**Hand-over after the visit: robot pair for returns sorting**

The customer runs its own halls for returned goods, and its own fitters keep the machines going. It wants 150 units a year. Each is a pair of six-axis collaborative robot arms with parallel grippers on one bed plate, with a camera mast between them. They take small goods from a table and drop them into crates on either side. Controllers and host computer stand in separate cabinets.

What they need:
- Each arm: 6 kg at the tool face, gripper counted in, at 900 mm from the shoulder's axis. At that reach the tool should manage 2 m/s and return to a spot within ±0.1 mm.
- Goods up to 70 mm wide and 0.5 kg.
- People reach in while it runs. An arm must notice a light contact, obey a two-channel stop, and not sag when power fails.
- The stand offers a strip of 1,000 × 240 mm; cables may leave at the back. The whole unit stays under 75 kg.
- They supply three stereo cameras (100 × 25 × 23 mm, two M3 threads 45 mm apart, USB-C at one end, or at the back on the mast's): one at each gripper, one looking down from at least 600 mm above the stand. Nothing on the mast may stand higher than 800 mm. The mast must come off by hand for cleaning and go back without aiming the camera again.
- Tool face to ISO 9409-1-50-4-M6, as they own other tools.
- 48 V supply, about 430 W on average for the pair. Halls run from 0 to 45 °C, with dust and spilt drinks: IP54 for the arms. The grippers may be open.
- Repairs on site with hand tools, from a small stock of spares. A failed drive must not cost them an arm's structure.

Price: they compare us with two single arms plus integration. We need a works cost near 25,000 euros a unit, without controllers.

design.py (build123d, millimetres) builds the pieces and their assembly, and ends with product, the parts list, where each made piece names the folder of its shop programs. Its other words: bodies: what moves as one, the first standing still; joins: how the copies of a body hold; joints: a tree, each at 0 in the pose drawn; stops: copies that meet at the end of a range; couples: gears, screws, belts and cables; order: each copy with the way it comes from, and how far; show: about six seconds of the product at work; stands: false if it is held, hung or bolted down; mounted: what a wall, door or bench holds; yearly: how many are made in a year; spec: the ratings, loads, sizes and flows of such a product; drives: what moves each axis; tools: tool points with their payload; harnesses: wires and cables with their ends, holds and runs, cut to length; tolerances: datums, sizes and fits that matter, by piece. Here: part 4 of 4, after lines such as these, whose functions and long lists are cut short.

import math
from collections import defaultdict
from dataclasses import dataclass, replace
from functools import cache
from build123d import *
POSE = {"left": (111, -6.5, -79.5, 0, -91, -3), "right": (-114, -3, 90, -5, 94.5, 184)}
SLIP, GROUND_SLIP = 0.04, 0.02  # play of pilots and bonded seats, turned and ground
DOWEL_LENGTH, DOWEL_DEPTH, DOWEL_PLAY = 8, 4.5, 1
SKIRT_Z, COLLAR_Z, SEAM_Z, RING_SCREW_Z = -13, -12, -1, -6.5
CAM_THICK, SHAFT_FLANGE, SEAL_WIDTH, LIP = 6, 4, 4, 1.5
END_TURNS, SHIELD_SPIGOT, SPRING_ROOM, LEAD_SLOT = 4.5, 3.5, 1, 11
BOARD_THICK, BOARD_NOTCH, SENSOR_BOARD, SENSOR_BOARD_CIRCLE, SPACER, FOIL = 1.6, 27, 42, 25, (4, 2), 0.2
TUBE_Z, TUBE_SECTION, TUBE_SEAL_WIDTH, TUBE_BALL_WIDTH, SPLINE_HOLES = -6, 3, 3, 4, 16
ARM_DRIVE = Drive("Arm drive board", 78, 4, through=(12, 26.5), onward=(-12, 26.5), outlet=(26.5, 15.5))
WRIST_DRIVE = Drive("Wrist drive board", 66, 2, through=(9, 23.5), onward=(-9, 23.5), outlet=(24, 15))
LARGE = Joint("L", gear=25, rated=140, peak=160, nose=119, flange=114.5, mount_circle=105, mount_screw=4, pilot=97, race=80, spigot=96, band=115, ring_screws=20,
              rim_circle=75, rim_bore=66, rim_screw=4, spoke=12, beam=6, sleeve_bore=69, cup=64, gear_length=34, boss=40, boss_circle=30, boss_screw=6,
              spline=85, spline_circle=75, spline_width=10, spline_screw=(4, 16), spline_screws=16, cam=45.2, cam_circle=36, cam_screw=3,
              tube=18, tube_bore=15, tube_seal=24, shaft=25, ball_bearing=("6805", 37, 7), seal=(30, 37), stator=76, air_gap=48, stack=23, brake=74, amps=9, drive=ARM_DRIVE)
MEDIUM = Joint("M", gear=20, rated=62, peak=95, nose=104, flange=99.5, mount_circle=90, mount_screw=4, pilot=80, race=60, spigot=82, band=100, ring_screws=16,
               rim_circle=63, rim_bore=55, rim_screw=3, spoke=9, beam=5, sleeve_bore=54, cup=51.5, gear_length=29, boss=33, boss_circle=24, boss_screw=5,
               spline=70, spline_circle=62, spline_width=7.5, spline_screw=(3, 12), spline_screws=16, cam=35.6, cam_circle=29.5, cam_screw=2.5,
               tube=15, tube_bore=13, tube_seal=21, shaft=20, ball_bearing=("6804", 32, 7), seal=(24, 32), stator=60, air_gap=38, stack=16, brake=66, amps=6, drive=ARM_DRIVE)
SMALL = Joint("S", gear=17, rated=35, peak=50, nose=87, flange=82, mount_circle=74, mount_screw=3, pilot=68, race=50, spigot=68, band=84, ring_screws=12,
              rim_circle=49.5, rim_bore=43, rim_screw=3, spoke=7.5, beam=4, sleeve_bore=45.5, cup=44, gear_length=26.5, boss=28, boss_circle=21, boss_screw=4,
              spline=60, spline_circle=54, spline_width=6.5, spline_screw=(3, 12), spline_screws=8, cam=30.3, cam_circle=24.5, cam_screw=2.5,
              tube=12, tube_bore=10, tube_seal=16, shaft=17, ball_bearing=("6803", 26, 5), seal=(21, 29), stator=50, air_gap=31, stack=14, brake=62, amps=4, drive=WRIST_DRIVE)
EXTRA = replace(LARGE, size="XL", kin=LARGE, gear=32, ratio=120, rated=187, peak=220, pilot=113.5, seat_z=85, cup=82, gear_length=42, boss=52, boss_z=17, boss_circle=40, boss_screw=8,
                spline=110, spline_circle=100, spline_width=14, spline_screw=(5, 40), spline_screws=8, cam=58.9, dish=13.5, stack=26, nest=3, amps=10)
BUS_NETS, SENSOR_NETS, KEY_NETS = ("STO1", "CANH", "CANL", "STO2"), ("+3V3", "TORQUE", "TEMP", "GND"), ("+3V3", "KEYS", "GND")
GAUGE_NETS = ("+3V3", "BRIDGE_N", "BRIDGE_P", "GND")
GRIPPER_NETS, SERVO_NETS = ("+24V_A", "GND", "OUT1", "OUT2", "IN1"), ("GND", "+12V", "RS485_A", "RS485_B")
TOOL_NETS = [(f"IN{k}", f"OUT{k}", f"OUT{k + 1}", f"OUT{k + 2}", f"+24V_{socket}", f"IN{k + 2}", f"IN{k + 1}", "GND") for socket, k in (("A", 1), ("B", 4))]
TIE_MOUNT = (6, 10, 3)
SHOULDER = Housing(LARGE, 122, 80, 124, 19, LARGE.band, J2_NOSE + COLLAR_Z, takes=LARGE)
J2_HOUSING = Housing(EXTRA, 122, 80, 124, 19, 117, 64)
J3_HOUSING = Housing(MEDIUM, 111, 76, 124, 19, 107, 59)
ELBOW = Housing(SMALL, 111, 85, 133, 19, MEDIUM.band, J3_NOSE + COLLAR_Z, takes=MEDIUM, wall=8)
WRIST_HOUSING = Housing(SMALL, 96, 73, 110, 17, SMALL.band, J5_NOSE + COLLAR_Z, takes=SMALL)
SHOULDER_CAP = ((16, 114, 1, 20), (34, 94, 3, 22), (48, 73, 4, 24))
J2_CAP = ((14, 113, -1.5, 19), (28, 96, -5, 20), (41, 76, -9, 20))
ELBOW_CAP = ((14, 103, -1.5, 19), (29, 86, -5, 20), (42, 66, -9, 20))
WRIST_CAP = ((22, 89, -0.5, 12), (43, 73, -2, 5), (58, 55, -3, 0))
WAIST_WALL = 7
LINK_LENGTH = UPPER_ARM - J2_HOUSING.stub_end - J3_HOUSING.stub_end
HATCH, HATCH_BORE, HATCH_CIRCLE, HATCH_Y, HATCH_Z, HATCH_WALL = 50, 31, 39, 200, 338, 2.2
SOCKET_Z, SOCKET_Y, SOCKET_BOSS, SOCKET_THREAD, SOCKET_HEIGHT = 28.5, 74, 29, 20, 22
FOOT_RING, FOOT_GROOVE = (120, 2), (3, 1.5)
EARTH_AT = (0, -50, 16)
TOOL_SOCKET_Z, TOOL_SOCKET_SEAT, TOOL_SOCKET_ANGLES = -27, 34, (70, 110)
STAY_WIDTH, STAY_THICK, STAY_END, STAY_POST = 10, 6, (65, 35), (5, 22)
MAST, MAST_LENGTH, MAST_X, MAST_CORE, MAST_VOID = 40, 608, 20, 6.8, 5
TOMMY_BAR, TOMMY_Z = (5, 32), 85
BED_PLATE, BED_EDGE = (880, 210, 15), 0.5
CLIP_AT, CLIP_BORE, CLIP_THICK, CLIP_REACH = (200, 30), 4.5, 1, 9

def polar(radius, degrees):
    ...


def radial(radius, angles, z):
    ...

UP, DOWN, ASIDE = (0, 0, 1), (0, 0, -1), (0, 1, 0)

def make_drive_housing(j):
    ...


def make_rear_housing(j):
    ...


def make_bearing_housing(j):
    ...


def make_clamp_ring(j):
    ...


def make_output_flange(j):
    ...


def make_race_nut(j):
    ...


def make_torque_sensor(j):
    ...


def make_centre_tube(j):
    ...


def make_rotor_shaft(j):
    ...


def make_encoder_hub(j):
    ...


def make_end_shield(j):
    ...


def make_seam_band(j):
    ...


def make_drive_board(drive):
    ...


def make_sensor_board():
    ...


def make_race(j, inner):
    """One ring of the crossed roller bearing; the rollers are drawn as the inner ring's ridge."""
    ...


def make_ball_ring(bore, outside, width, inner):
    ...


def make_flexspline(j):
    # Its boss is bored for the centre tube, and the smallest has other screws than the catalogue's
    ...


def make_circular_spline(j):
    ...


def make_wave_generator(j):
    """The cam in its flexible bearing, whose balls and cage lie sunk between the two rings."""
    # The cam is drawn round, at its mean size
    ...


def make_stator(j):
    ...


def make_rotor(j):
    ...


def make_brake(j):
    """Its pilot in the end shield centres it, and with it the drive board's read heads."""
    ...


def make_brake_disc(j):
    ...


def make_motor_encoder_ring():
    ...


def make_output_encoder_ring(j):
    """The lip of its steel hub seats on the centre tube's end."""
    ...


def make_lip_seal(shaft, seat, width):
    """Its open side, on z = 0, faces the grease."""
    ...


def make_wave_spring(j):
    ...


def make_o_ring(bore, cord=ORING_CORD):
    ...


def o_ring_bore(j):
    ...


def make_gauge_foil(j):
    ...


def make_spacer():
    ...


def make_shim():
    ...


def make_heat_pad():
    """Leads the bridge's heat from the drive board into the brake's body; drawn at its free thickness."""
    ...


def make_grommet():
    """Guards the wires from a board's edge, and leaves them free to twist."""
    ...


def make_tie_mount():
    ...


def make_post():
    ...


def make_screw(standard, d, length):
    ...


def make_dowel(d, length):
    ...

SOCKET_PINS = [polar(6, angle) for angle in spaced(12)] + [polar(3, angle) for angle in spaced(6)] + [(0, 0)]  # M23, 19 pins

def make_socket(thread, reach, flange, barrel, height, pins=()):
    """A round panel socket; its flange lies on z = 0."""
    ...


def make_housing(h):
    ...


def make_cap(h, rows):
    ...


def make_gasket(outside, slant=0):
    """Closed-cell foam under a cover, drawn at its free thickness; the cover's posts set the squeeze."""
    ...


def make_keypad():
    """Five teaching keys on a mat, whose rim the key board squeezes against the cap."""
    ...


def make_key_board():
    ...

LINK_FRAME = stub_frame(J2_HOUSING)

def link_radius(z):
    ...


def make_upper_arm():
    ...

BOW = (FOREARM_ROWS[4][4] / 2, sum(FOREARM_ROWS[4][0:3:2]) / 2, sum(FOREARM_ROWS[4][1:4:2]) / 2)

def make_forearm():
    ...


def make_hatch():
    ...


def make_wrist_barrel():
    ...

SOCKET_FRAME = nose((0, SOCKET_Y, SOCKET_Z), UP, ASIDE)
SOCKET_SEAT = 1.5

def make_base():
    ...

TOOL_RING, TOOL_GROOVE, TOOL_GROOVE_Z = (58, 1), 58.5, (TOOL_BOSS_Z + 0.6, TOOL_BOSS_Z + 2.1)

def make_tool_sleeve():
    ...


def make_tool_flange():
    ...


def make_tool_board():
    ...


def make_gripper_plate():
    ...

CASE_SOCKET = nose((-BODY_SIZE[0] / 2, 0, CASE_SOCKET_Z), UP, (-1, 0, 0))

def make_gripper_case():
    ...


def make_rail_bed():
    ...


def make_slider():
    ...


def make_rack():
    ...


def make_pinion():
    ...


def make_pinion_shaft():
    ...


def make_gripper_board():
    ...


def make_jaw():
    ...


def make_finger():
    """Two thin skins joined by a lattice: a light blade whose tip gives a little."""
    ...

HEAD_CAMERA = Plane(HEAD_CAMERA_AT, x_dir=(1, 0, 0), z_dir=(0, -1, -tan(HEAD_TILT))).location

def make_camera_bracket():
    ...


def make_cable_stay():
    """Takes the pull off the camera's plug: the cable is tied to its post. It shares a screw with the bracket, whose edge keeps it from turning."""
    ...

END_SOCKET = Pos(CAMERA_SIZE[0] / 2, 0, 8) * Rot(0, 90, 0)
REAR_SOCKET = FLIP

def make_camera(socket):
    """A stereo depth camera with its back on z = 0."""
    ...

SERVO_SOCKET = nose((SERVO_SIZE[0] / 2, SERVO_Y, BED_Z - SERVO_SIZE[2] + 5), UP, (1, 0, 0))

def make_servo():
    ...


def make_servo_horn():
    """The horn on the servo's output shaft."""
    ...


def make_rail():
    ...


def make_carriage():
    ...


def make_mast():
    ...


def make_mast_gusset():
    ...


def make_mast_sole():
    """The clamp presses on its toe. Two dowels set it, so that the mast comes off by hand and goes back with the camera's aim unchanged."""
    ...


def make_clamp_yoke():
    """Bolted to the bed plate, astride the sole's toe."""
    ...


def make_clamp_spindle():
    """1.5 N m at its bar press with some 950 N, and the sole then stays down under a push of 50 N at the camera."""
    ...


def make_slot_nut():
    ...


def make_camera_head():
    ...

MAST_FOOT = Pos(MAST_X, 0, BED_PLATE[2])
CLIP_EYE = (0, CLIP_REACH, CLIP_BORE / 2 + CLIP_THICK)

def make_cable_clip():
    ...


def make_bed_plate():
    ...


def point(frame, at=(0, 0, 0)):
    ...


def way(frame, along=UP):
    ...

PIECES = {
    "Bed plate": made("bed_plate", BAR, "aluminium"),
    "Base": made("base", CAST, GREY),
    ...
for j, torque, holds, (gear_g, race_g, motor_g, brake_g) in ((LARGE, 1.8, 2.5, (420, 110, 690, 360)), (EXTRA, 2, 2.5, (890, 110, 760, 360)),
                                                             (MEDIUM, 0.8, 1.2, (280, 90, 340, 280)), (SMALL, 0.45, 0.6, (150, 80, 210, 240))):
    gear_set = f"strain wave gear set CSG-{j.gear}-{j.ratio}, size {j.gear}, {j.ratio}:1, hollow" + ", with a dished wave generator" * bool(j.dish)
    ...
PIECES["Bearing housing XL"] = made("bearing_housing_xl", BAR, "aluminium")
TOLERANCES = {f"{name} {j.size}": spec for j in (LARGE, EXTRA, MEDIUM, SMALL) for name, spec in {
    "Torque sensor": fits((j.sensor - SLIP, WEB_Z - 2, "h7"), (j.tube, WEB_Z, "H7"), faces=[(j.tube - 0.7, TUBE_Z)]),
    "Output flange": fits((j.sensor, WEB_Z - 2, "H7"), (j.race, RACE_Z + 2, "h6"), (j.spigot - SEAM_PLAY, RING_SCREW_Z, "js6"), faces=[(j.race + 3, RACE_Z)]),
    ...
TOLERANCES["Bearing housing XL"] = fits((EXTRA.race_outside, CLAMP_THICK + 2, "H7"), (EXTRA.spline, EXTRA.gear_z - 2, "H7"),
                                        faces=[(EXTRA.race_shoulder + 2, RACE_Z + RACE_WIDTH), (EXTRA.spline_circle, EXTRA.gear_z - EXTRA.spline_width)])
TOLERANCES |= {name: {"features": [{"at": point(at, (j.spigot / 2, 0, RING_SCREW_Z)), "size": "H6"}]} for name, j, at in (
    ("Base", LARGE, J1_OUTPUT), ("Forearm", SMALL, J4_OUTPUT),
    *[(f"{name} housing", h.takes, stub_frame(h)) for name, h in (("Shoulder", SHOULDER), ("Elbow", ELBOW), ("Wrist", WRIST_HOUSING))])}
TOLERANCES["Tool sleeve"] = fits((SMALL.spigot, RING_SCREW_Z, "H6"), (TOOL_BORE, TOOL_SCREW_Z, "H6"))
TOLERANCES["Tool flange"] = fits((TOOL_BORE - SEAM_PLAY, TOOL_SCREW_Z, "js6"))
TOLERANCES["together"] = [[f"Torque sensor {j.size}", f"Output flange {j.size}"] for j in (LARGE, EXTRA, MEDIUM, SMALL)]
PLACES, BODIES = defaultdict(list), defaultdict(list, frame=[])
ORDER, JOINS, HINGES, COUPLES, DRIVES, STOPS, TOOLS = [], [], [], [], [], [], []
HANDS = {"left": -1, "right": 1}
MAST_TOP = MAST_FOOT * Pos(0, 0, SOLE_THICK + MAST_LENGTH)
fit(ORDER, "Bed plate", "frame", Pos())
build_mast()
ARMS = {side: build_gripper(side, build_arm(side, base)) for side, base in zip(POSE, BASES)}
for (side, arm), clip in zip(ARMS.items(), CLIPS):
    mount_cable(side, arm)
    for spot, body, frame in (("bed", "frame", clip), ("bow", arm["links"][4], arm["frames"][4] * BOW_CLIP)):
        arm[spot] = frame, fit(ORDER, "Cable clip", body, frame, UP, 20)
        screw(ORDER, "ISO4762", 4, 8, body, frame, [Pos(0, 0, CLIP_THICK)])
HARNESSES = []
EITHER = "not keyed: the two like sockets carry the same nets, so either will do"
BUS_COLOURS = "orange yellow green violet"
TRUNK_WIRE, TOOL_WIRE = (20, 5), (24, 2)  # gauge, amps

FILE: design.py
# The base socket has one wire a contact: pins 1 to 12 in the outer ring, 13 to 18 in the inner one, 19 in the middle; six stay empty
BASE_PINS = {"+48V": (1, 2, 3, 4), "GND": (7, 8, 9, 10), "PE": (12,), "STO1": (13,), "CANH": (14,), "CANL": (15,), "STO2": (16,)}
SUPPLY_PLUG, SUPPLY_CABLE = 64, (14, 77)  # the plug's length; the cable's diameter and bend radius
SUPPLY_CORES = {"+48V": ("red 0.75 mm2", 5), "GND": ("black 0.75 mm2", 5), "PE": ("green-yellow 0.75 mm2", 0),
                **{net: (f"{colour} 0.25 mm2", 0.01) for net, colour in zip(BUS_NETS, BUS_COLOURS.split())}}
TRUNK_PLUG_TOP, BUS_PLUG_TOP = 19.5, 10  # over the drive board's underside
TRUNK_LANE, BUS_LANE, SENSOR_LANE = (240, 0.15, TUBE_Z), (350, 0.25, SKIRT_Z), (130, 0.25, TUBE_Z)  # in the centre tube: degrees, diameters off its axis, end
# Free lengths from each drive board through its joint, or to the fork before it: trunk, bus, torque sensor
JOINT_WIRES = ((54, 40, 205), (49, 40, 210), (57, 40, 193), (502, 490, 182), (46, 40, 182), (214, 182, 182))
# A motor's leads: gauge, pitch, length, and their way over the drive board. J2's lie flatter, as its board stands nearer to the cap
MOTOR_LEADS, J2_MOTOR_LEADS = (18, 1.8, 105, (-27, -6, 21), (-10, -21, 28)), (16, 2.1, 96, (-27, -4, 19), (-15, -9, 25), (-4, -20, 24.5))
LANE_TWIST = {"right J6": 180}  # where the output stands half a turn round, the lanes wind with it
# Each wrist camera's cable is tied to every link, so that each of its loops crosses one axis, and can wind round that joint's neck over the whole travel
CAMERA_CABLE = 4.5
CAMERA_RUNS = {"wrist": 98, "elbow": 72, "upper flare": 117, "lower flare": 192, "shoulder stub": 84, "base": 145, "bed": 137}  # from these ties to the next, on the same link
CAMERA_LOOPS = ((515, 150), (560, 235), (420, 145), (440, 175), (410, 110))  # over J1 to J5: length, and how far it stands out
# From the J5 barrel to the clip on the bow, and on to J4: length, and points in the coordinates of the forearm. The left cable winds once round it
FOREARM_RUNS = {"left": ((380, (-64, 185, 335), (-40, 232, 325), (10, 230, 300), (48, 190, 270)), (192, (28, 38, 205), (-20, 12, 198))), "right": ((180, (48, 165, 310)), (135,))}
# Over J6: how far beyond the tool face the cable turns toward the stay, and its loop from there to the wrist, in the coordinates of the wrist
TOOL_LOOPS = {"left": (38, 480, ((20, 135, 92), (0, 205, 88), (-55, 215, 100), (-85, 150, 115), (-80, 60, 118), (-60, 5, 90))),
              "right": (-12, 515, ((-20, 135, 112), (-5, 190, 150), (45, 205, 165), (80, 145, 145), (80, 60, 122), (60, 5, 90)))}


def end_on(copy, by, frame, at=(0, 0, 0), out=UP, **more):
    return {"on": copy, "by": by, "at": point(frame, at), "out": way(frame, out), **more}


def plug(board, ref, **more):
    return {"board": board, "ref": ref, **more}


def hold(frame, at=(0, 0, 0), along=UP, **how):
    return {**how, "at": point(frame, at), "along": way(frame, along)}


def lead(frame, *points):
    return [point(frame, p) for p in points]


def trunk_nets(pairs):
    return ["+48V"] * pairs + ["GND"] * pairs


def trunk(start, end, pairs, plus="+48V"):
    gauge, amps = TRUNK_WIRE if pairs > 1 else TOOL_WIRE
    return [[plus if pin <= pairs else "GND", f"{start}.{pin}", f"{end}.{pin}", f"AWG{gauge} silicone {'red' if pin <= pairs else 'black'}", amps] for pin in range(1, 2 * pairs + 1)]


def signals(start, end, nets, colours, kind="AWG30 silicone"):
    return [[net, f"{start}.{pin}", f"{end}.{pin}", f"{kind} {colour}", 0.01] for pin, (net, colour) in enumerate(zip(nets, colours.split()), 1)]


def bus(start, end):
    return signals(start, end, BUS_NETS, BUS_COLOURS, "AWG28 silicone")


def to_onward_plug(part, at):
    """From a housing's stub up beside the motor, and down into a plug of the drive board."""
    j, (x, y) = part["joint"], at
    side, top = max(j.can, j.drive.outside) / 2 + 4, j.board_z + TRUNK_PLUG_TOP
    lane, rise = (8, 13) if at == j.drive.onward else (x, 5)
    return lead(part["at"], (lane / 2, side, j.brake_z + 12), (lane, side - 1, top - 2), ((lane + x) / 2, (side + y) / 2 - 1, top + rise))


def arch(start, end, top, rise):
    """Half a circle over the drive board, from one upright stretch to the next."""
    radius, shares = math.dist(start, end) / 2, [polar(0.5, angle) for angle in (150, 90, 30)]
    return [(*(a + (b - a) * (0.5 + along) for a, b in zip(start, end)), top + rise + 2 * radius * up) for along, up in shares]


def through_tube(part, at, top, angle, share, end):
    """From a plug of the drive board over into a lane of the centre tube, and out through the sensor board."""
    j, twist = part["joint"], LANE_TWIST.get(part["name"])
    lane = polar(share * j.tube, angle)
    inside = [(*polar(share * j.tube, angle + twist * k / 6), j.board_z + (end - j.board_z) * k / 6) for k in range(1, 7)] if twist else [(*lane, j.motor_z), (*lane, end)]
    return [*lead(part["Drive board frame"], *arch(at, lane, top, 2), (*lane, top), (*lane, 0)), *lead(part["at"], *inside)]


def through_plugs(part, outlet, **more):
    board = part["Drive board"]
    return [plug(board, "J8", fitted_in_place=True) if outlet else plug(board, "J1", keyed=EITHER, fitted_in_place=True, **more), plug(board, "J7", keyed=EITHER, **more)]


def onward_plugs(part, **more):
    return [plug(part["Drive board"], ref, keyed=EITHER, **more) for ref in ("J2", "J6")]


def wire_leads(part):
    j, at, board = part["joint"], part["at"], part["Drive board"]
    notch, z = -BOARD_NOTCH - 4, j.board_z
    gauge, pitch, length, *over = J2_MOTOR_LEADS if j is EXTRA else MOTOR_LEADS
    HARNESSES.append({"name": f"{part['name']} motor", "after": part["last"],
                      "ends": {"motor": end_on(part["Stator"], "lead", at, (-j.lead_radius, -1.5, j.stack_z + j.stack + END_TURNS), row=way(at, ASIDE), pitch=pitch),
                               "drive": plug(board, "J3", fitted_in_place=True)},
                      "runs": [["motor", length, *lead(at, (notch - 1, -1.5, j.encoder_z), (notch, -1.5, z + 4)), *lead(part["Drive board frame"], *over), "drive"]],
                      "wires": [[net, f"motor.{pin}", f"drive.{pin}", f"AWG{gauge} PTFE {colour}", j.amps] for pin, (net, colour) in enumerate(zip("UVW", ("red", "white", "black")), 1)]})
    HARNESSES.append({"name": f"{part['name']} brake", "after": part["last"],
                      "ends": {"brake": end_on(part["Brake"], "lead", at, (3 - j.lead_radius, 2.6, j.brake_z + 5), (-1, 0, 0), row=way(at, ASIDE), pitch=0.9),
                               "drive": plug(board, "J4", fitted_in_place=True)},
                      "runs": [["brake", 55, *lead(at, (notch - 1, 2.8, j.encoder_z), (notch, 2.8, z + 3), (notch + 2, 6, z + 14)), "drive"]],
                      "wires": [["VSAFE", "brake.1", "drive.1", "AWG28 PTFE red", 0.2], ["BRAKE", "brake.2", "drive.2", "AWG28 PTFE blue", 0.2]]})
    front, edge = part["Sensor board frame"], 2 - SENSOR_BOARD / 2
    HARNESSES.append({"name": f"{part['name']} gauges", "after": part["sensor screw"],
                      "ends": {"foil": end_on(part["Gauge foil"], "lead", front, (-13, 0, FOIL + 0.4 - SPACER[1]), (-1, 0, 0), row=way(front, ASIDE), pitch=0.7), "board": plug(part["Sensor board"], "J2")},
                      "runs": [["foil", 29, *lead(front, (edge, 0, 1), (edge + 1, -2, 3.4)), "board"]],
                      "wires": signals("foil", "board", GAUGE_NETS, "red white green black", "AWG32 PTFE")})
    HARNESSES.append({"name": f"{part['name']} torque", "after": part["last"], "ends": {"drive": plug(board, "J5"), "sensor": plug(part["Sensor board"], "J1")},
                      "runs": [{"via": ["drive", part["lengths"][2], *through_tube(part, j.drive.sensor, BUS_PLUG_TOP + 5, *SENSOR_LANE), point(front, (0, 4, 4)), "sensor"], "cover": "twisted"}],
                      "wires": signals("drive", "sensor", SENSOR_NETS, "red white blue black")})


def wire_joint(part, wires, far_ends, ways_on, outlet=False, comes_with=None):
    """The trunk and the bus lie loose in the centre tube, so that they twist from plug to plug. The trunk's last housing goes on after threading.
    Wires that come with the next joint are plugged there on the bench, and drawn through this one as their seam is closed."""
    drive, (trunk_length, bus_length, _), after = part["joint"].drive, part["lengths"], (comes_with or part)["last"]
    start, bus_start = through_plugs(part, outlet, **{"after": part["band"]} if comes_with else {})
    return [{"name": f"{part['name']} trunk", "after": after, "ends": {"drive": start, "next": far_ends[0]}, "wires": wires,
             "runs": [["drive", trunk_length, *through_tube(part, drive.outlet if outlet else drive.through, TRUNK_PLUG_TOP, *TRUNK_LANE), *ways_on[0], "next"]]},
            {"name": f"{part['name']} bus", "after": after, "ends": {"bus": bus_start, "next": far_ends[1]}, "wires": bus("bus", "next"),
             "runs": [{"via": ["bus", bus_length, *through_tube(part, drive.through_bus, BUS_PLUG_TOP, *BUS_LANE), *ways_on[1], "next"], "cover": "twisted"}]}]


def wire_forked(part, wires, length, way_on, outlet=False):
    """Trunk and bus meet over the drive board, and go through the joint together as loose wires."""
    j, board, (trunk_length, bus_length, _) = part["joint"], part["Drive board frame"], part["lengths"]
    lane = polar(TRUNK_LANE[1] * j.tube, TRUNK_LANE[0])
    to_fork = lambda at: lead(board, *arch(at, lane, TRUNK_PLUG_TOP, 2))
    return {"name": f"{part['name']} trunk", "after": part["last"], "wires": wires, "ends": dict(zip(("drive", "bus"), through_plugs(part, outlet))),
            "holds": {"fork": hold(board, (*lane, TRUNK_PLUG_TOP), DOWN)},
            "runs": [["drive", trunk_length, *to_fork(j.drive.outlet if outlet else j.drive.through), "fork", length, *lead(part["at"], (*lane, j.board_z), (*lane, TUBE_Z)), *way_on],
                     ["bus", bus_length, *to_fork(j.drive.through_bus), "fork"]]}


def wire_stub(part, beyond, wires, lengths, outlet=False):
    """Through a joint and the next housing's stub. The wires are tied only above the stub."""
    drive, (through, trunk_tail, bus_tail) = beyond["joint"].drive, lengths
    tie = hold(beyond["tie frame"], (0, 0, TIE_MOUNT[2] + 1.8 * math.sqrt(drive.pairs)), ASIDE, tie=beyond["tie"])
    *spot, height = point(beyond["Drive board frame"].inverse(), tie["at"])
    from_tie = lambda at: lead(beyond["Drive board frame"], *arch(spot, at, max(height, TRUNK_PLUG_TOP), 3))
    harness = wire_forked(part, wires + bus("bus", "next bus"), through, [point(beyond["tie frame"], (0, -24, 5)), "tie", trunk_tail, *from_tie(drive.onward), "next"], outlet)
    harness["ends"].update(zip(("next", "next bus"), onward_plugs(beyond, after=part["band"])))
    harness["holds"]["tie"] = tie
    harness["runs"].append(["tie", bus_tail, *from_tie(drive.onward_bus), "next bus"])
    return harness


def wire_base(arm):
    """The socket comes with its leads, which go up through J1 once it is screwed home."""
    j1, base, pins = arm["joints"][0], arm["frames"][0], {net: iter(pins) for net, pins in BASE_PINS.items()}
    back = base * SOCKET_FRAME * Pos(0, 0, -SOCKET_SEAT - 10)
    wires = [*trunk("drive", "socket", ARM_DRIVE.pairs), *bus("bus", "socket"), ["PE", "earth.1", "socket", "1.5 mm2 green-yellow"]]
    harness = wire_forked(j1, [[net, start, f"socket.{next(pins[net])}", *wire] for net, start, _, *wire in wires], 226, [point(base, (0, 16, SOCKET_Z - 2)), "socket"])
    harness["ends"]["socket"] = end_on(arm["socket"], "lead", back, out=DOWN, pins={str(pin): point(back, (*SOCKET_PINS[pin - 1], 0)) for pins in BASE_PINS.values() for pin in pins})
    harness["ends"]["earth"] = end_on(arm["earth"], "ring M4", base, EARTH_AT, ASIDE, row=list(DOWN))
    harness["runs"].append(["socket", 112, point(base, (0, 15, 14)), "earth"])
    HARNESSES.append(harness | {"after": j1["band"]})


def wire_supply(side, arm):
    """The cable to the controller's cabinet turns inward behind the base."""
    base, (across, bend) = arm["frames"][0], SUPPLY_CABLE
    inward, mouth = -math.copysign(1, base.position.X), base * SOCKET_FRAME * Pos(0, 0, SOCKET_HEIGHT - SOCKET_SEAT)
    x, y, z = point(mouth, (0, 0, SUPPLY_PLUG + across + bend))
    HARNESSES.append({"name": f"{side} supply", "ends": {"arm": end_on(arm["socket"], "M23 19", mouth), "cabinet": {"by": "open", "at": [x + inward * (bend + across), y, z], "out": [-inward, 0, 0]}},
                      "runs": [["arm", round(2 * across + math.pi / 2 * bend), "cabinet"]],
                      "cables": [{"kind": "screened robot cable, 9 x 0.75 and 2 x 2 x 0.25", "d": across, "from": "arm", "to": "cabinet",
                                  "cores": [[net, str(pin), str(pin), *SUPPLY_CORES[net]] for net, pins in BASE_PINS.items() for pin in pins]}]})


def wire_arm(side, arm):
    j1, j2, j3, j4, j5, j6 = arm["joints"]
    forearm, link, sleeve = arm["frames"][4], j2["at"] * LINK_FRAME, arm["sleeve frame"]
    into = lambda part: [to_onward_plug(part, at) for at in (part["joint"].drive.onward, part["joint"].drive.onward_bus)]
    for part, lengths in zip(arm["joints"], JOINT_WIRES):
        part["lengths"] = lengths
        wire_leads(part)
    wire_base(arm)
    thick, thin = (trunk("drive", "next", drive.pairs) for drive in (ARM_DRIVE, WRIST_DRIVE))
    HARNESSES.extend([
        wire_stub(j2, j1, thick, (224, 52, 80)),
        wire_stub(j3, j4, trunk("drive", "next", WRIST_DRIVE.pairs, plus="+48V_OUT>+48V"), (201, 60, 85), outlet=True),
        *wire_joint(j4, thin, onward_plugs(j5), [lead(forearm, (x, 18, 138), (x, *BOW[1:]), (x, 161, 277), (x, 186, 325)) for x in (3, -3)], comes_with=j5),
        wire_stub(j5, j6, thin, (180, 40, 62)),
        *wire_joint(j6, trunk("drive", "next", 1, plus="+48V_OUT>+48V"), [plug(arm["tool board"], ref, after=j6["band"]) for ref in ("J1", "J4")],
                    [lead(sleeve, (x, 1, -22)) for x in (-2, 2)], outlet=True)])
    heights = {"lower": 60, "upper": LINK_LENGTH - 60}  # as far as a hand reaches in through the housings
    for k, (name, wires, across, angle, (low, high), dress) in enumerate((("trunk", trunk("low", "high", ARM_DRIVE.pairs), 6.8, 90, (156, 134), {}),
                                                                          ("bus", bus("low", "high"), 2.6, 70, (166, 144), {"cover": "twisted"}))):
        HARNESSES.append({"name": f"{side} upper arm {name}", "after": j2["shell"],
                          "ends": {end: onward_plugs(part, after=f"@{part['name']}")[k] for end, part in (("low", j2), ("high", j3))},
                          "holds": {spot: hold(link, (*polar(link_radius(z) - WAIST_WALL - across / 2 - 0.6, angle), z), by="tape", on=j2["shell"]) for spot, z in heights.items()},
                          "runs": [{"via": ["low", low, *into(j2)[k][::-1], "lower", heights["upper"] - heights["lower"] + 1.5, "upper", high, *into(j3)[k][1:], "high"], **dress}], "wires": wires})
    HARNESSES.append({"name": f"{side} keys", "after": j6["band"], "ends": {"drive": plug(j6["Drive board"], "J9"), "keys": plug(arm["key board"], "J1")},
                      "runs": [["drive", 110, *lead(j6["Drive board frame"], (14, -20, 28), (14, 8, 40), (-3, 15, 44)), "keys"]],
                      "wires": signals("drive", "keys", KEY_NETS, "red white black")})


def wire_tool(side, arm):
    sleeve, hand, socket = arm["sleeve frame"], arm["gripper frame"], arm["gripper frame"] * CASE_SOCKET
    colours, mouths = "white brown green yellow grey pink blue red".split(), [sleeve * p for p in radial(TOOL_SOCKET_SEAT, TOOL_SOCKET_ANGLES, TOOL_SOCKET_Z)]
    for k, (copy, mouth, nets, x) in enumerate(zip(arm["tool sockets"], mouths, TOOL_NETS, (14, -14))):
        HARNESSES.append({"name": f"{side} tool socket {k + 1}", "after": arm["tool sockets"][-1],
                          "ends": {"socket": end_on(copy, "lead", mouth, (0, 0, -4), DOWN, pins={str(n + 1): point(mouth, (*polar(2, 45 * n), -4)) for n in range(8)}),
                                   "board": plug(arm["tool board"], f"J{k + 2}", keyed="each lead reaches only its own socket")},
                          "runs": [["socket", 27, point(sleeve, (x, 17, -25)), "board"]],
                          "wires": [[net, f"socket.{pin}", f"board.{pin}", f"AWG28 PTFE {colour}", 1 if net.startswith(("+24V", "GND")) else 0.05] for pin, (net, colour) in enumerate(zip(nets, colours), 1)]})
    HARNESSES.append({"name": f"{side} gripper cable", "ends": {"arm": end_on(arm["tool sockets"][0], "M8 8", mouths[0], (0, 0, 6)), "gripper": end_on(arm["gripper socket"], "M8 8", socket, (0, 0, 6))},
                      "runs": [["arm", 115, point(hand, (-102, -12, 12)), "gripper"]], "cables": [{"kind": "M8 sensor cable, 8 cores", "d": 4.8, "from": "arm", "to": "gripper", "amps": 1}]})
    HARNESSES.append({"name": f"{side} gripper socket", "after": arm["gripper socket"],
                      "ends": {"socket": end_on(arm["gripper socket"], "lead", socket, (0, 0, -4), DOWN, pins={str(n + 1): point(socket, (*polar(2, 45 * n), -4)) for n in range(8)}),
                               "board": plug(arm["gripper board"], "J1", fitted_in_place=True)},
                      "runs": [["socket", 62, *lead(hand, (-21, 6, 42), (-19, 22, 34)), "board"]],
                      "wires": [[net, f"socket.{TOOL_NETS[0].index(net) + 1}", f"board.{pin}", f"AWG28 PTFE {colours[TOOL_NETS[0].index(net)]}", 0.05 if pin > 2 else 1]
                                for pin, net in enumerate(GRIPPER_NETS, 1)]})
    HARNESSES.append({"name": f"{side} gripper servo", "after": arm["board screw"],
                      "ends": {"board": plug(arm["gripper board"], "J2"), "servo": end_on(arm["servo"], "JST EH 4", hand * SERVO_SOCKET, row=way(hand, ASIDE))},
                      "runs": [["board", 75, *lead(hand, (18, 22, 30), (24, 2, 33)), "servo"]],
                      "wires": [[net, f"board.{pin}", f"servo.{pin}", f"AWG22 silicone {colour}", 0.05 if pin > 2 else 1.5]
                                for pin, (net, colour) in enumerate(zip(SERVO_NETS, ("black", "red", "yellow", "green")), 1)]})


def slack(frame, start, end, length, rise):
    """A loop that stands out from a joint's neck, between the ties on its two sides."""
    (x0, y0, z0), (x1, y1, z1) = (point(frame.inverse(), tie["at"]) for tie in (start, end))
    r0, r1, turn = math.hypot(x0, y0), math.hypot(x1, y1), math.degrees(math.atan2(x0 * y1 - y0 * x1, x0 * x1 + y0 * y1))
    shape = ((0.1, 0.3, 0.3), (0.25, 0, 0.78), (0.5, 0.5, 1), (0.75, 1, 0.78), (0.9, 0.7, 0.3))  # shares of the way round, along and out
    return [length, *lead(frame, *[(*polar(r0 + (r1 - r0) * on + rise * out, math.degrees(math.atan2(y0, x0)) + turn * on), z0 + (z1 - z0) * along) for on, along, out in shape])]


def wire_camera(side, arm):
    joints, frames, hand = arm["joints"], arm["frames"], HANDS[side]
    holds = {name: hold(frame, (0, 0, TIE_MOUNT[2] + CLIP_BORE / 2 + 0.2), ASIDE, tie=mount) for name, (frame, mount) in arm["mounts"].items()}
    holds["stay"] = hold(arm["stay frame"], (0, STAY_END[0] + CLIP_BORE / 2 + 0.4, STAY_END[1] - STAY_POST[1] + 7), DOWN, tie=arm["stay"])
    holds |= {spot: hold(arm[spot][0], CLIP_EYE, (along, 0, 0), by=arm[spot][1]) for spot, along in (("bow", -1), ("bed", -hand))}
    on = lambda tie: [tie, CAMERA_RUNS[tie]] if tie in CAMERA_RUNS else [tie]
    over = lambda k, start, end: [start, *slack(joints[k - 1]["at"], holds[start], holds[end], *CAMERA_LOOPS[k - 1]), *on(end)]
    (turn, length, loop), (to_bow, from_bow) = TOOL_LOOPS[side], ([length, *lead(frames[4], *points)] for length, *points in FOREARM_RUNS[side])
    HARNESSES.append({"name": f"{side} camera", "holds": holds,
                      "ends": {"camera": end_on(arm["camera"], "USB-C", arm["camera frame"] * END_SOCKET), "host": to_host(holds["bed"]["at"][0])},
                      "runs": [{"via": ["camera", 120, point(arm["gripper frame"], (52, -hand * 101, turn)), "stay", length, *lead(frames[5], *loop), *on("wrist"),
                                        *over(5, "wrist stub", "barrel"), *to_bow, "bow", *from_bow, *over(4, "forearm", "elbow"), *over(3, "elbow stub", "upper flare"), *on("lower flare"),
                                        *over(2, "J2 housing", "shoulder stub"), *over(1, "shoulder", "base"), *on("bed"), "host"]}],
                      "cables": [{"kind": "black active USB 3 robot cable, 6 m, with repeaters in its plugs and an AWG22 power pair", "d": CAMERA_CABLE, "from": "camera", "to": "host", "amps": 0.4}]})


def to_host(x):
    return {"by": "open", "at": [x, BED_PLATE[1] / 2 + 60, BED_PLATE[2] + 3.2], "out": [0, -1, 0]}


def wire_mast():
    y = MAST / 2 + 3
    HARNESSES.append({"name": "mast camera", "ends": {"camera": end_on("Mast camera-1", "USB-C", MAST_TOP * HEAD_CAMERA * REAR_SOCKET), "host": to_host(MAST_X + 12)},
                      "holds": {f"tie {k}": hold(MAST_FOOT, (12, y, z), DOWN, by="tape", on="Mast-1") for k, z in enumerate(range(560, 139, -140))},
                      "runs": [{"via": ["camera", 195, point(MAST_TOP, (5, 65, 45)), "tie 0", 140.3, "tie 1", 140.3, "tie 2", 140.3, "tie 3", 215, "host"], "cover": "braid"}],
                      "cables": [{"kind": "USB cable", "d": 4.5, "from": "camera", "to": "host", "amps": 0.4}]})


wire_mast()
for side, arm in ARMS.items():
    wire_supply(side, arm)
    wire_arm(side, arm)
    wire_tool(side, arm)
    wire_camera(side, arm)


def copies(name, piece):
    return [frame * piece for frame in PLACES[name]]

def both(seconds, left, right):
    names = [f"J{k}" for k in range(1, 7)] + ["gripper"]
    return {"move": {f"{side} {name}": value for side, values in zip(POSE, (left, right)) for name, value in zip(names, values)}, "seconds": seconds}


if __name__ == "__main__":
    assembly = Compound(children=[
        *copies("Bed plate", make_bed_plate()),  # Bed plate
        *copies("Base", make_base()),  # Base
        *copies("Shoulder housing", make_housing(SHOULDER)),  # Shoulder housing
        *copies("Upper arm", make_upper_arm()),  # Upper arm
        *copies("Elbow housing", make_housing(ELBOW)),  # Elbow housing
        *copies("Forearm", make_forearm()),  # Forearm
        *copies("J5 barrel", make_wrist_barrel()),  # J5 barrel
        *copies("Wrist housing", make_housing(WRIST_HOUSING)),  # Wrist housing
        *copies("Tool sleeve", make_tool_sleeve()),  # Tool sleeve
        *copies("Tool flange", make_tool_flange()),  # Tool flange
        *copies("Shoulder cap", make_cap(SHOULDER, SHOULDER_CAP)),  # Shoulder cap
        *copies("J2 cap", make_cap(J2_HOUSING, J2_CAP)),  # J2 cap
        *copies("Elbow cap", make_cap(J3_HOUSING, ELBOW_CAP)),  # Elbow cap
        *copies("Wrist cap", make_cap(WRIST_HOUSING, WRIST_CAP)),  # Wrist cap
        *copies("Forearm hatch", make_hatch()),  # Forearm hatch
        *copies("Shoulder gasket", make_gasket(SHOULDER.barrel, SHOULDER.slant)),  # Shoulder gasket
        *copies("Elbow gasket", make_gasket(ELBOW.barrel, ELBOW.slant)),  # Elbow gasket
        *copies("Wrist gasket", make_gasket(WRIST_HOUSING.barrel, WRIST_HOUSING.slant)),  # Wrist gasket
        *copies("Hatch gasket", make_gasket(HATCH)),  # Hatch gasket
        *copies("Keypad", make_keypad()),  # Keypad
        *copies("Arm drive board", make_drive_board(ARM_DRIVE)),  # Arm drive board
        *copies("Wrist drive board", make_drive_board(WRIST_DRIVE)),  # Wrist drive board
        *copies("Sensor board", make_sensor_board()),  # Sensor board
        *copies("Tool board", make_tool_board()),  # Tool board
        *copies("Key board", make_key_board()),  # Key board
        *copies("Gripper board", make_gripper_board()),  # Gripper board
        *copies("Gripper plate", make_gripper_plate()),  # Gripper plate
        *copies("Gripper case", make_gripper_case()),  # Gripper case
        *copies("Rail bed", make_rail_bed()),  # Rail bed
        *copies("Slider", make_slider()),  # Slider
        *copies("Rack", make_rack()),  # Rack
        *copies("Pinion", make_pinion()),  # Pinion
        *copies("Pinion shaft", make_pinion_shaft()),  # Pinion shaft
        *copies("Jaw", make_jaw()),  # Jaw
        *copies("Finger", make_finger()),  # Finger
        *copies("Camera bracket", make_camera_bracket()),  # Camera bracket
        *copies("Tie mount", make_tie_mount()),  # Tie mount
        *copies("Cable stay", make_cable_stay()),  # Cable stay
        *copies("Mast", make_mast()),  # Mast
        *copies("Mast gusset", make_mast_gusset()),  # Mast gusset
        *copies("Mast sole", make_mast_sole()),  # Mast sole
        *copies("Clamp yoke", make_clamp_yoke()),  # Clamp yoke
        *copies("Clamp spindle", make_clamp_spindle()),  # Clamp spindle
        *copies("Camera head", make_camera_head()),  # Camera head
        *copies("Grommet", make_grommet()),  # Grommet
        *copies("Heat pad", make_heat_pad()),  # Heat pad
        *copies("Board post", make_post()),  # Board post
        *copies("Encoder shim", make_shim()),  # Encoder shim
        *copies("Board spacer", make_spacer()),  # Board spacer
        *copies("Motor encoder ring", make_motor_encoder_ring()),  # Motor encoder ring
        *copies("Foot O-ring", make_o_ring(*FOOT_RING)),  # Foot O-ring
        *copies("Tool O-ring", make_o_ring(*TOOL_RING)),  # Tool O-ring
        *copies("Base socket", make_socket(SOCKET_THREAD, 10, 25, 23, SOCKET_HEIGHT, SOCKET_PINS)),  # Base socket
        *copies("Dowel 3x8", make_dowel(3, DOWEL_LENGTH)),  # Dowel 3x8
        *copies("Dowel 4x8", make_dowel(4, DOWEL_LENGTH)),  # Dowel 4x8
        *copies("M8 socket", make_socket(10, 4, 11.6, 9, 6)),  # M8 socket
        *copies("Base dowel", make_dowel(5, 12)),  # Base dowel
        *copies("Tool dowel", make_dowel(6, 10)),  # Tool dowel
        *copies("Gripper servo", make_servo()),  # Gripper servo
        *copies("Servo horn", make_servo_horn()),  # Servo horn
        *copies("Guide rail", make_rail()),  # Guide rail
        *copies("Guide carriage", make_carriage()),  # Guide carriage
        *copies("Wrist camera", make_camera(END_SOCKET)),  # Wrist camera
        *copies("Mast camera", make_camera(REAR_SOCKET)),  # Mast camera
        *copies("Cable clip", make_cable_clip()),  # Cable clip
        *copies("Slot nut", make_slot_nut()),  # Slot nut
        *copies("Tommy bar", make_dowel(*TOMMY_BAR)),  # Tommy bar
        *copies("Drive housing L", make_drive_housing(LARGE)),  # Drive housing L
        *copies("Clamp ring L", make_clamp_ring(LARGE)),  # Clamp ring L
        *copies("End shield L", make_end_shield(LARGE)),  # End shield L
        *copies("Output flange L", make_output_flange(LARGE)),  # Output flange L
        *copies("Race nut L", make_race_nut(LARGE)),  # Race nut L
        *copies("Torque sensor L", make_torque_sensor(LARGE)),  # Torque sensor L
        *copies("Rotor shaft L", make_rotor_shaft(LARGE)),  # Rotor shaft L
        *copies("Centre tube L", make_centre_tube(LARGE)),  # Centre tube L
        *copies("Seam band L", make_seam_band(LARGE)),  # Seam band L
        *copies("Circular spline L", make_circular_spline(LARGE)),  # Circular spline L
        *copies("Flexspline L", make_flexspline(LARGE)),  # Flexspline L
        *copies("Wave generator L", make_wave_generator(LARGE)),  # Wave generator L
        *copies("Output bearing inner ring L", make_race(LARGE, inner=True)),  # Output bearing inner ring L
        *copies("Output bearing outer ring L", make_race(LARGE, inner=False)),  # Output bearing outer ring L
        *copies("Rotor bearing inner ring L", make_ball_ring(LARGE.shaft, *LARGE.ball_bearing[1:], inner=True)),  # Rotor bearing inner ring L
        *copies("Rotor bearing outer ring L", make_ball_ring(LARGE.shaft, *LARGE.ball_bearing[1:], inner=False)),  # Rotor bearing outer ring L
        *copies("Stator L", make_stator(LARGE)),  # Stator L
        *copies("Rotor L", make_rotor(LARGE)),  # Rotor L
        *copies("Brake L", make_brake(LARGE)),  # Brake L
        *copies("Brake disc L", make_brake_disc(LARGE)),  # Brake disc L
        *copies("Encoder hub L", make_encoder_hub(LARGE)),  # Encoder hub L
        *copies("Tube bearing inner ring L", make_ball_ring(LARGE.tube, LARGE.tube_seat, TUBE_BALL_WIDTH, inner=True)),  # Tube bearing inner ring L
        *copies("Tube bearing outer ring L", make_ball_ring(LARGE.tube, LARGE.tube_seat, TUBE_BALL_WIDTH, inner=False)),  # Tube bearing outer ring L
        *copies("Output encoder ring L", make_output_encoder_ring(LARGE)),  # Output encoder ring L
        *copies("Shaft seal L", make_lip_seal(*LARGE.seal, SEAL_WIDTH)),  # Shaft seal L
        *copies("Tube seal L", make_lip_seal(LARGE.tube - GROUND_SLIP, LARGE.tube_seal, TUBE_SEAL_WIDTH)),  # Tube seal L
        *copies("Wave spring L", make_wave_spring(LARGE)),  # Wave spring L
        *copies("O-ring L", make_o_ring(o_ring_bore(LARGE))),  # O-ring L
        *copies("Boss O-ring L", make_o_ring(LARGE.boss)),  # Boss O-ring L
        *copies("Gauge foil L", make_gauge_foil(LARGE)),  # Gauge foil L
        *copies("Drive housing XL", make_rear_housing(EXTRA)),  # Drive housing XL
        *copies("Bearing housing XL", make_bearing_housing(EXTRA)),  # Bearing housing XL
        *copies("End shield XL", make_end_shield(EXTRA)),  # End shield XL
        *copies("Output flange XL", make_output_flange(EXTRA)),  # Output flange XL
        *copies("Torque sensor XL", make_torque_sensor(EXTRA)),  # Torque sensor XL
        *copies("Centre tube XL", make_centre_tube(EXTRA)),  # Centre tube XL
        *copies("Circular spline XL", make_circular_spline(EXTRA)),  # Circular spline XL
        *copies("Flexspline XL", make_flexspline(EXTRA)),  # Flexspline XL
        *copies("Wave generator XL", make_wave_generator(EXTRA)),  # Wave generator XL
        *copies("Stator XL", make_stator(EXTRA)),  # Stator XL
        *copies("Rotor XL", make_rotor(EXTRA)),  # Rotor XL
        *copies("O-ring XL", make_o_ring(o_ring_bore(EXTRA))),  # O-ring XL
        *copies("Boss O-ring XL", make_o_ring(EXTRA.boss)),  # Boss O-ring XL
        *copies("Drive housing M", make_drive_housing(MEDIUM)),  # Drive housing M
        *copies("Clamp ring M", make_clamp_ring(MEDIUM)),  # Clamp ring M
        *copies("End shield M", make_end_shield(MEDIUM)),  # End shield M
        *copies("Output flange M", make_output_flange(MEDIUM)),  # Output flange M
        *copies("Race nut M", make_race_nut(MEDIUM)),  # Race nut M
        *copies("Torque sensor M", make_torque_sensor(MEDIUM)),  # Torque sensor M
        *copies("Rotor shaft M", make_rotor_shaft(MEDIUM)),  # Rotor shaft M
        *copies("Centre tube M", make_centre_tube(MEDIUM)),  # Centre tube M
        *copies("Seam band M", make_seam_band(MEDIUM)),  # Seam band M
        *copies("Circular spline M", make_circular_spline(MEDIUM)),  # Circular spline M
        *copies("Flexspline M", make_flexspline(MEDIUM)),  # Flexspline M
        *copies("Wave generator M", make_wave_generator(MEDIUM)),  # Wave generator M
        *copies("Output bearing inner ring M", make_race(MEDIUM, inner=True)),  # Output bearing inner ring M
        *copies("Output bearing outer ring M", make_race(MEDIUM, inner=False)),  # Output bearing outer ring M
        *copies("Rotor bearing inner ring M", make_ball_ring(MEDIUM.shaft, *MEDIUM.ball_bearing[1:], inner=True)),  # Rotor bearing inner ring M
        *copies("Rotor bearing outer ring M", make_ball_ring(MEDIUM.shaft, *MEDIUM.ball_bearing[1:], inner=False)),  # Rotor bearing outer ring M
        *copies("Stator M", make_stator(MEDIUM)),  # Stator M
        *copies("Rotor M", make_rotor(MEDIUM)),  # Rotor M
        *copies("Brake M", make_brake(MEDIUM)),  # Brake M
        *copies("Brake disc M", make_brake_disc(MEDIUM)),  # Brake disc M
        *copies("Encoder hub M", make_encoder_hub(MEDIUM)),  # Encoder hub M
        *copies("Tube bearing inner ring M", make_ball_ring(MEDIUM.tube, MEDIUM.tube_seat, TUBE_BALL_WIDTH, inner=True)),  # Tube bearing inner ring M
        *copies("Tube bearing outer ring M", make_ball_ring(MEDIUM.tube, MEDIUM.tube_seat, TUBE_BALL_WIDTH, inner=False)),  # Tube bearing outer ring M
        *copies("Output encoder ring M", make_output_encoder_ring(MEDIUM)),  # Output encoder ring M
        *copies("Shaft seal M", make_lip_seal(*MEDIUM.seal, SEAL_WIDTH)),  # Shaft seal M
        *copies("Tube seal M", make_lip_seal(MEDIUM.tube - GROUND_SLIP, MEDIUM.tube_seal, TUBE_SEAL_WIDTH)),  # Tube seal M
        *copies("Wave spring M", make_wave_spring(MEDIUM)),  # Wave spring M
        *copies("O-ring M", make_o_ring(o_ring_bore(MEDIUM))),  # O-ring M
        *copies("Boss O-ring M", make_o_ring(MEDIUM.boss)),  # Boss O-ring M
        *copies("Gauge foil M", make_gauge_foil(MEDIUM)),  # Gauge foil M
        *copies("Drive housing S", make_drive_housing(SMALL)),  # Drive housing S
        *copies("Clamp ring S", make_clamp_ring(SMALL)),  # Clamp ring S
        *copies("End shield S", make_end_shield(SMALL)),  # End shield S
        *copies("Output flange S", make_output_flange(SMALL)),  # Output flange S
        *copies("Race nut S", make_race_nut(SMALL)),  # Race nut S
        *copies("Torque sensor S", make_torque_sensor(SMALL)),  # Torque sensor S
        *copies("Rotor shaft S", make_rotor_shaft(SMALL)),  # Rotor shaft S
        *copies("Centre tube S", make_centre_tube(SMALL)),  # Centre tube S
        *copies("Seam band S", make_seam_band(SMALL)),  # Seam band S
        *copies("Circular spline S", make_circular_spline(SMALL)),  # Circular spline S
        *copies("Flexspline S", make_flexspline(SMALL)),  # Flexspline S
        *copies("Wave generator S", make_wave_generator(SMALL)),  # Wave generator S
        *copies("Output bearing inner ring S", make_race(SMALL, inner=True)),  # Output bearing inner ring S
        *copies("Output bearing outer ring S", make_race(SMALL, inner=False)),  # Output bearing outer ring S
        *copies("Rotor bearing inner ring S", make_ball_ring(SMALL.shaft, *SMALL.ball_bearing[1:], inner=True)),  # Rotor bearing inner ring S
        *copies("Rotor bearing outer ring S", make_ball_ring(SMALL.shaft, *SMALL.ball_bearing[1:], inner=False)),  # Rotor bearing outer ring S
        *copies("Stator S", make_stator(SMALL)),  # Stator S
        *copies("Rotor S", make_rotor(SMALL)),  # Rotor S
        *copies("Brake S", make_brake(SMALL)),  # Brake S
        *copies("Brake disc S", make_brake_disc(SMALL)),  # Brake disc S
        *copies("Encoder hub S", make_encoder_hub(SMALL)),  # Encoder hub S
        *copies("Tube bearing inner ring S", make_ball_ring(SMALL.tube, SMALL.tube_seat, TUBE_BALL_WIDTH, inner=True)),  # Tube bearing inner ring S
        *copies("Tube bearing outer ring S", make_ball_ring(SMALL.tube, SMALL.tube_seat, TUBE_BALL_WIDTH, inner=False)),  # Tube bearing outer ring S
        *copies("Output encoder ring S", make_output_encoder_ring(SMALL)),  # Output encoder ring S
        *copies("Shaft seal S", make_lip_seal(*SMALL.seal, SEAL_WIDTH)),  # Shaft seal S
        *copies("Tube seal S", make_lip_seal(SMALL.tube - GROUND_SLIP, SMALL.tube_seal, TUBE_SEAL_WIDTH)),  # Tube seal S
        *copies("Wave spring S", make_wave_spring(SMALL)),  # Wave spring S
        *copies("O-ring S", make_o_ring(o_ring_bore(SMALL))),  # O-ring S
        *copies("Boss O-ring S", make_o_ring(SMALL.boss)),  # Boss O-ring S
        *copies("Gauge foil S", make_gauge_foil(SMALL)),  # Gauge foil S
        *copies("Button screw M8x16 with thread lock", make_screw("ISO7380", 8, 16)),  # Button screw M8x16 with thread lock
        *copies("Button screw M3x8", make_screw("ISO7380", 3, 8)),  # Button screw M3x8
        *copies("Cap screw M4x10 with thread lock", make_screw("ISO4762", 4, 10)),  # Cap screw M4x10 with thread lock
        *copies("Cap screw M6x12 with thread lock", make_screw("ISO4762", 6, 12)),  # Cap screw M6x12 with thread lock
        *copies("Cap screw M3x16 with thread lock", make_screw("ISO4762", 3, 16)),  # Cap screw M3x16 with thread lock
        *copies("Cap screw M3x10 with thread lock", make_screw("ISO4762", 3, 10)),  # Cap screw M3x10 with thread lock
        *copies("Cap screw M4x16 with thread lock", make_screw("ISO4762", 4, 16)),  # Cap screw M4x16 with thread lock
        *copies("Cap screw M2.5x6 with thread lock", make_screw("ISO4762", 2.5, 6)),  # Cap screw M2.5x6 with thread lock
        *copies("Cap screw M2.5x10 with thread lock", make_screw("ISO4762", 2.5, 10)),  # Cap screw M2.5x10 with thread lock
        *copies("Cap screw M3x8 with thread lock", make_screw("ISO4762", 3, 8)),  # Cap screw M3x8 with thread lock
        *copies("Cap screw M5x12 with thread lock", make_screw("ISO4762", 5, 12)),  # Cap screw M5x12 with thread lock
        *copies("Cap screw M3x12 with thread lock", make_screw("ISO4762", 3, 12)),  # Cap screw M3x12 with thread lock
        *copies("Cap screw M4x12 with thread lock", make_screw("ISO4762", 4, 12)),  # Cap screw M4x12 with thread lock
        *copies("Cap screw M4x8 with thread lock", make_screw("ISO4762", 4, 8)),  # Cap screw M4x8 with thread lock
        *copies("Cap screw M4x20 with thread lock", make_screw("ISO4762", 4, 20)),  # Cap screw M4x20 with thread lock
        *copies("Cap screw M8x25 with thread lock", make_screw("ISO4762", 8, 25)),  # Cap screw M8x25 with thread lock
        *copies("Cap screw M4x14 with thread lock", make_screw("ISO4762", 4, 14)),  # Cap screw M4x14 with thread lock
        *copies("Cap screw M3x20 with thread lock", make_screw("ISO4762", 3, 20)),  # Cap screw M3x20 with thread lock
        *copies("Button screw M3x3", make_screw("ISO7380", 3, 3)),  # Button screw M3x3
        *copies("Countersunk screw M3x10 with thread lock", make_screw("ISO10642", 3, 10)),  # Countersunk screw M3x10 with thread lock
        *copies("Tapping screw 2.2x6.5", make_screw("TAPPING", 2.2, 6.5)),  # Tapping screw 2.2x6.5
        *copies("Button screw M3x6", make_screw("ISO7380", 3, 6)),  # Button screw M3x6
        *copies("Cap screw M6x10 with thread lock", make_screw("ISO4762", 6, 10)),  # Cap screw M6x10 with thread lock
        *copies("Set screw M4x4 with thread lock", make_screw("ISO4026", 4, 4)),  # Set screw M4x4 with thread lock
        *copies("Cap screw M4x70 with thread lock", make_screw("ISO4762", 4, 70)),  # Cap screw M4x70 with thread lock
        *copies("Set screw M3x4 with thread lock", make_screw("ISO4026", 3, 4)),  # Set screw M3x4 with thread lock
        *copies("Cap screw M8x45 with thread lock", make_screw("ISO4762", 8, 45)),  # Cap screw M8x45 with thread lock
        *copies("Cap screw M2x5 with thread lock", make_screw("ISO4762", 2, 5)),  # Cap screw M2x5 with thread lock
        *copies("Cap screw M2x6 with thread lock", make_screw("ISO4762", 2, 6)),  # Cap screw M2x6 with thread lock
        *copies("Cap screw M5x40 with thread lock", make_screw("ISO4762", 5, 40)),  # Cap screw M5x40 with thread lock
        *copies("Cap screw M5x60 with thread lock", make_screw("ISO4762", 5, 60)),  # Cap screw M5x60 with thread lock
        *copies("Cap screw M8x16 with thread lock", make_screw("ISO4762", 8, 16)),  # Cap screw M8x16 with thread lock
        *copies("Countersunk screw M4x10 with thread lock", make_screw("ISO10642", 4, 10)),  # Countersunk screw M4x10 with thread lock
    ])

product = {
    "name": "Two-arm collaborative robot: a pair of six-axis arms with parallel grippers and a camera mast",
    "yearly": 150,
    "pieces": PIECES,
    "bodies": dict(BODIES),
    "joins": JOINS,
    "joints": HINGES,
    "couples": COUPLES,
    "stops": STOPS,
    "drives": DRIVES,
    "tools": TOOLS,
    "harnesses": HARNESSES,
    "order": ORDER,
    "tolerances": TOLERANCES,
    "show": [both(1.3, (-8, -27, 9, 0, 15, 35, 0), (10, 31, -13, 5, -19, -35, 0)),
             both(0.7, (-8, -27, 9, 0, 15, 35, -120), (10, 31, -13, 5, -19, -35, -120)),
             both(1.1, (-20, -4, 6, 40, 25, 0, -120), (22, 8, -12, -35, -25, 0, -120)),
             both(1.2, (-48, -16, 4, 0, 9, -60, -120), (52, 22, -10, 5, -13, 60, -120)),
             both(0.6, (-48, -16, 4, 0, 9, -60, 0), (52, 22, -10, 5, -13, 60, 0)),
             both(1.3, (0,) * 7, (0,) * 7)],
    "stands": False,
    "mounted": ["Bed plate-1"],
    # Two arms of 27 kg; the grippers with their cameras (2 x 1.2 kg) and the bed plate with the mast (9.5 kg) are estimates, and so are the watts
    # IP54 is the arms' rating; the grippers' guides lie open
    "spec": {"grams": 65900, "volts": 48, "watts": 430, "ip": 54, "celsius": [0, 45], "mates": [[arm["flange"], "PCD 50"] for arm in ARMS.values()]},
}
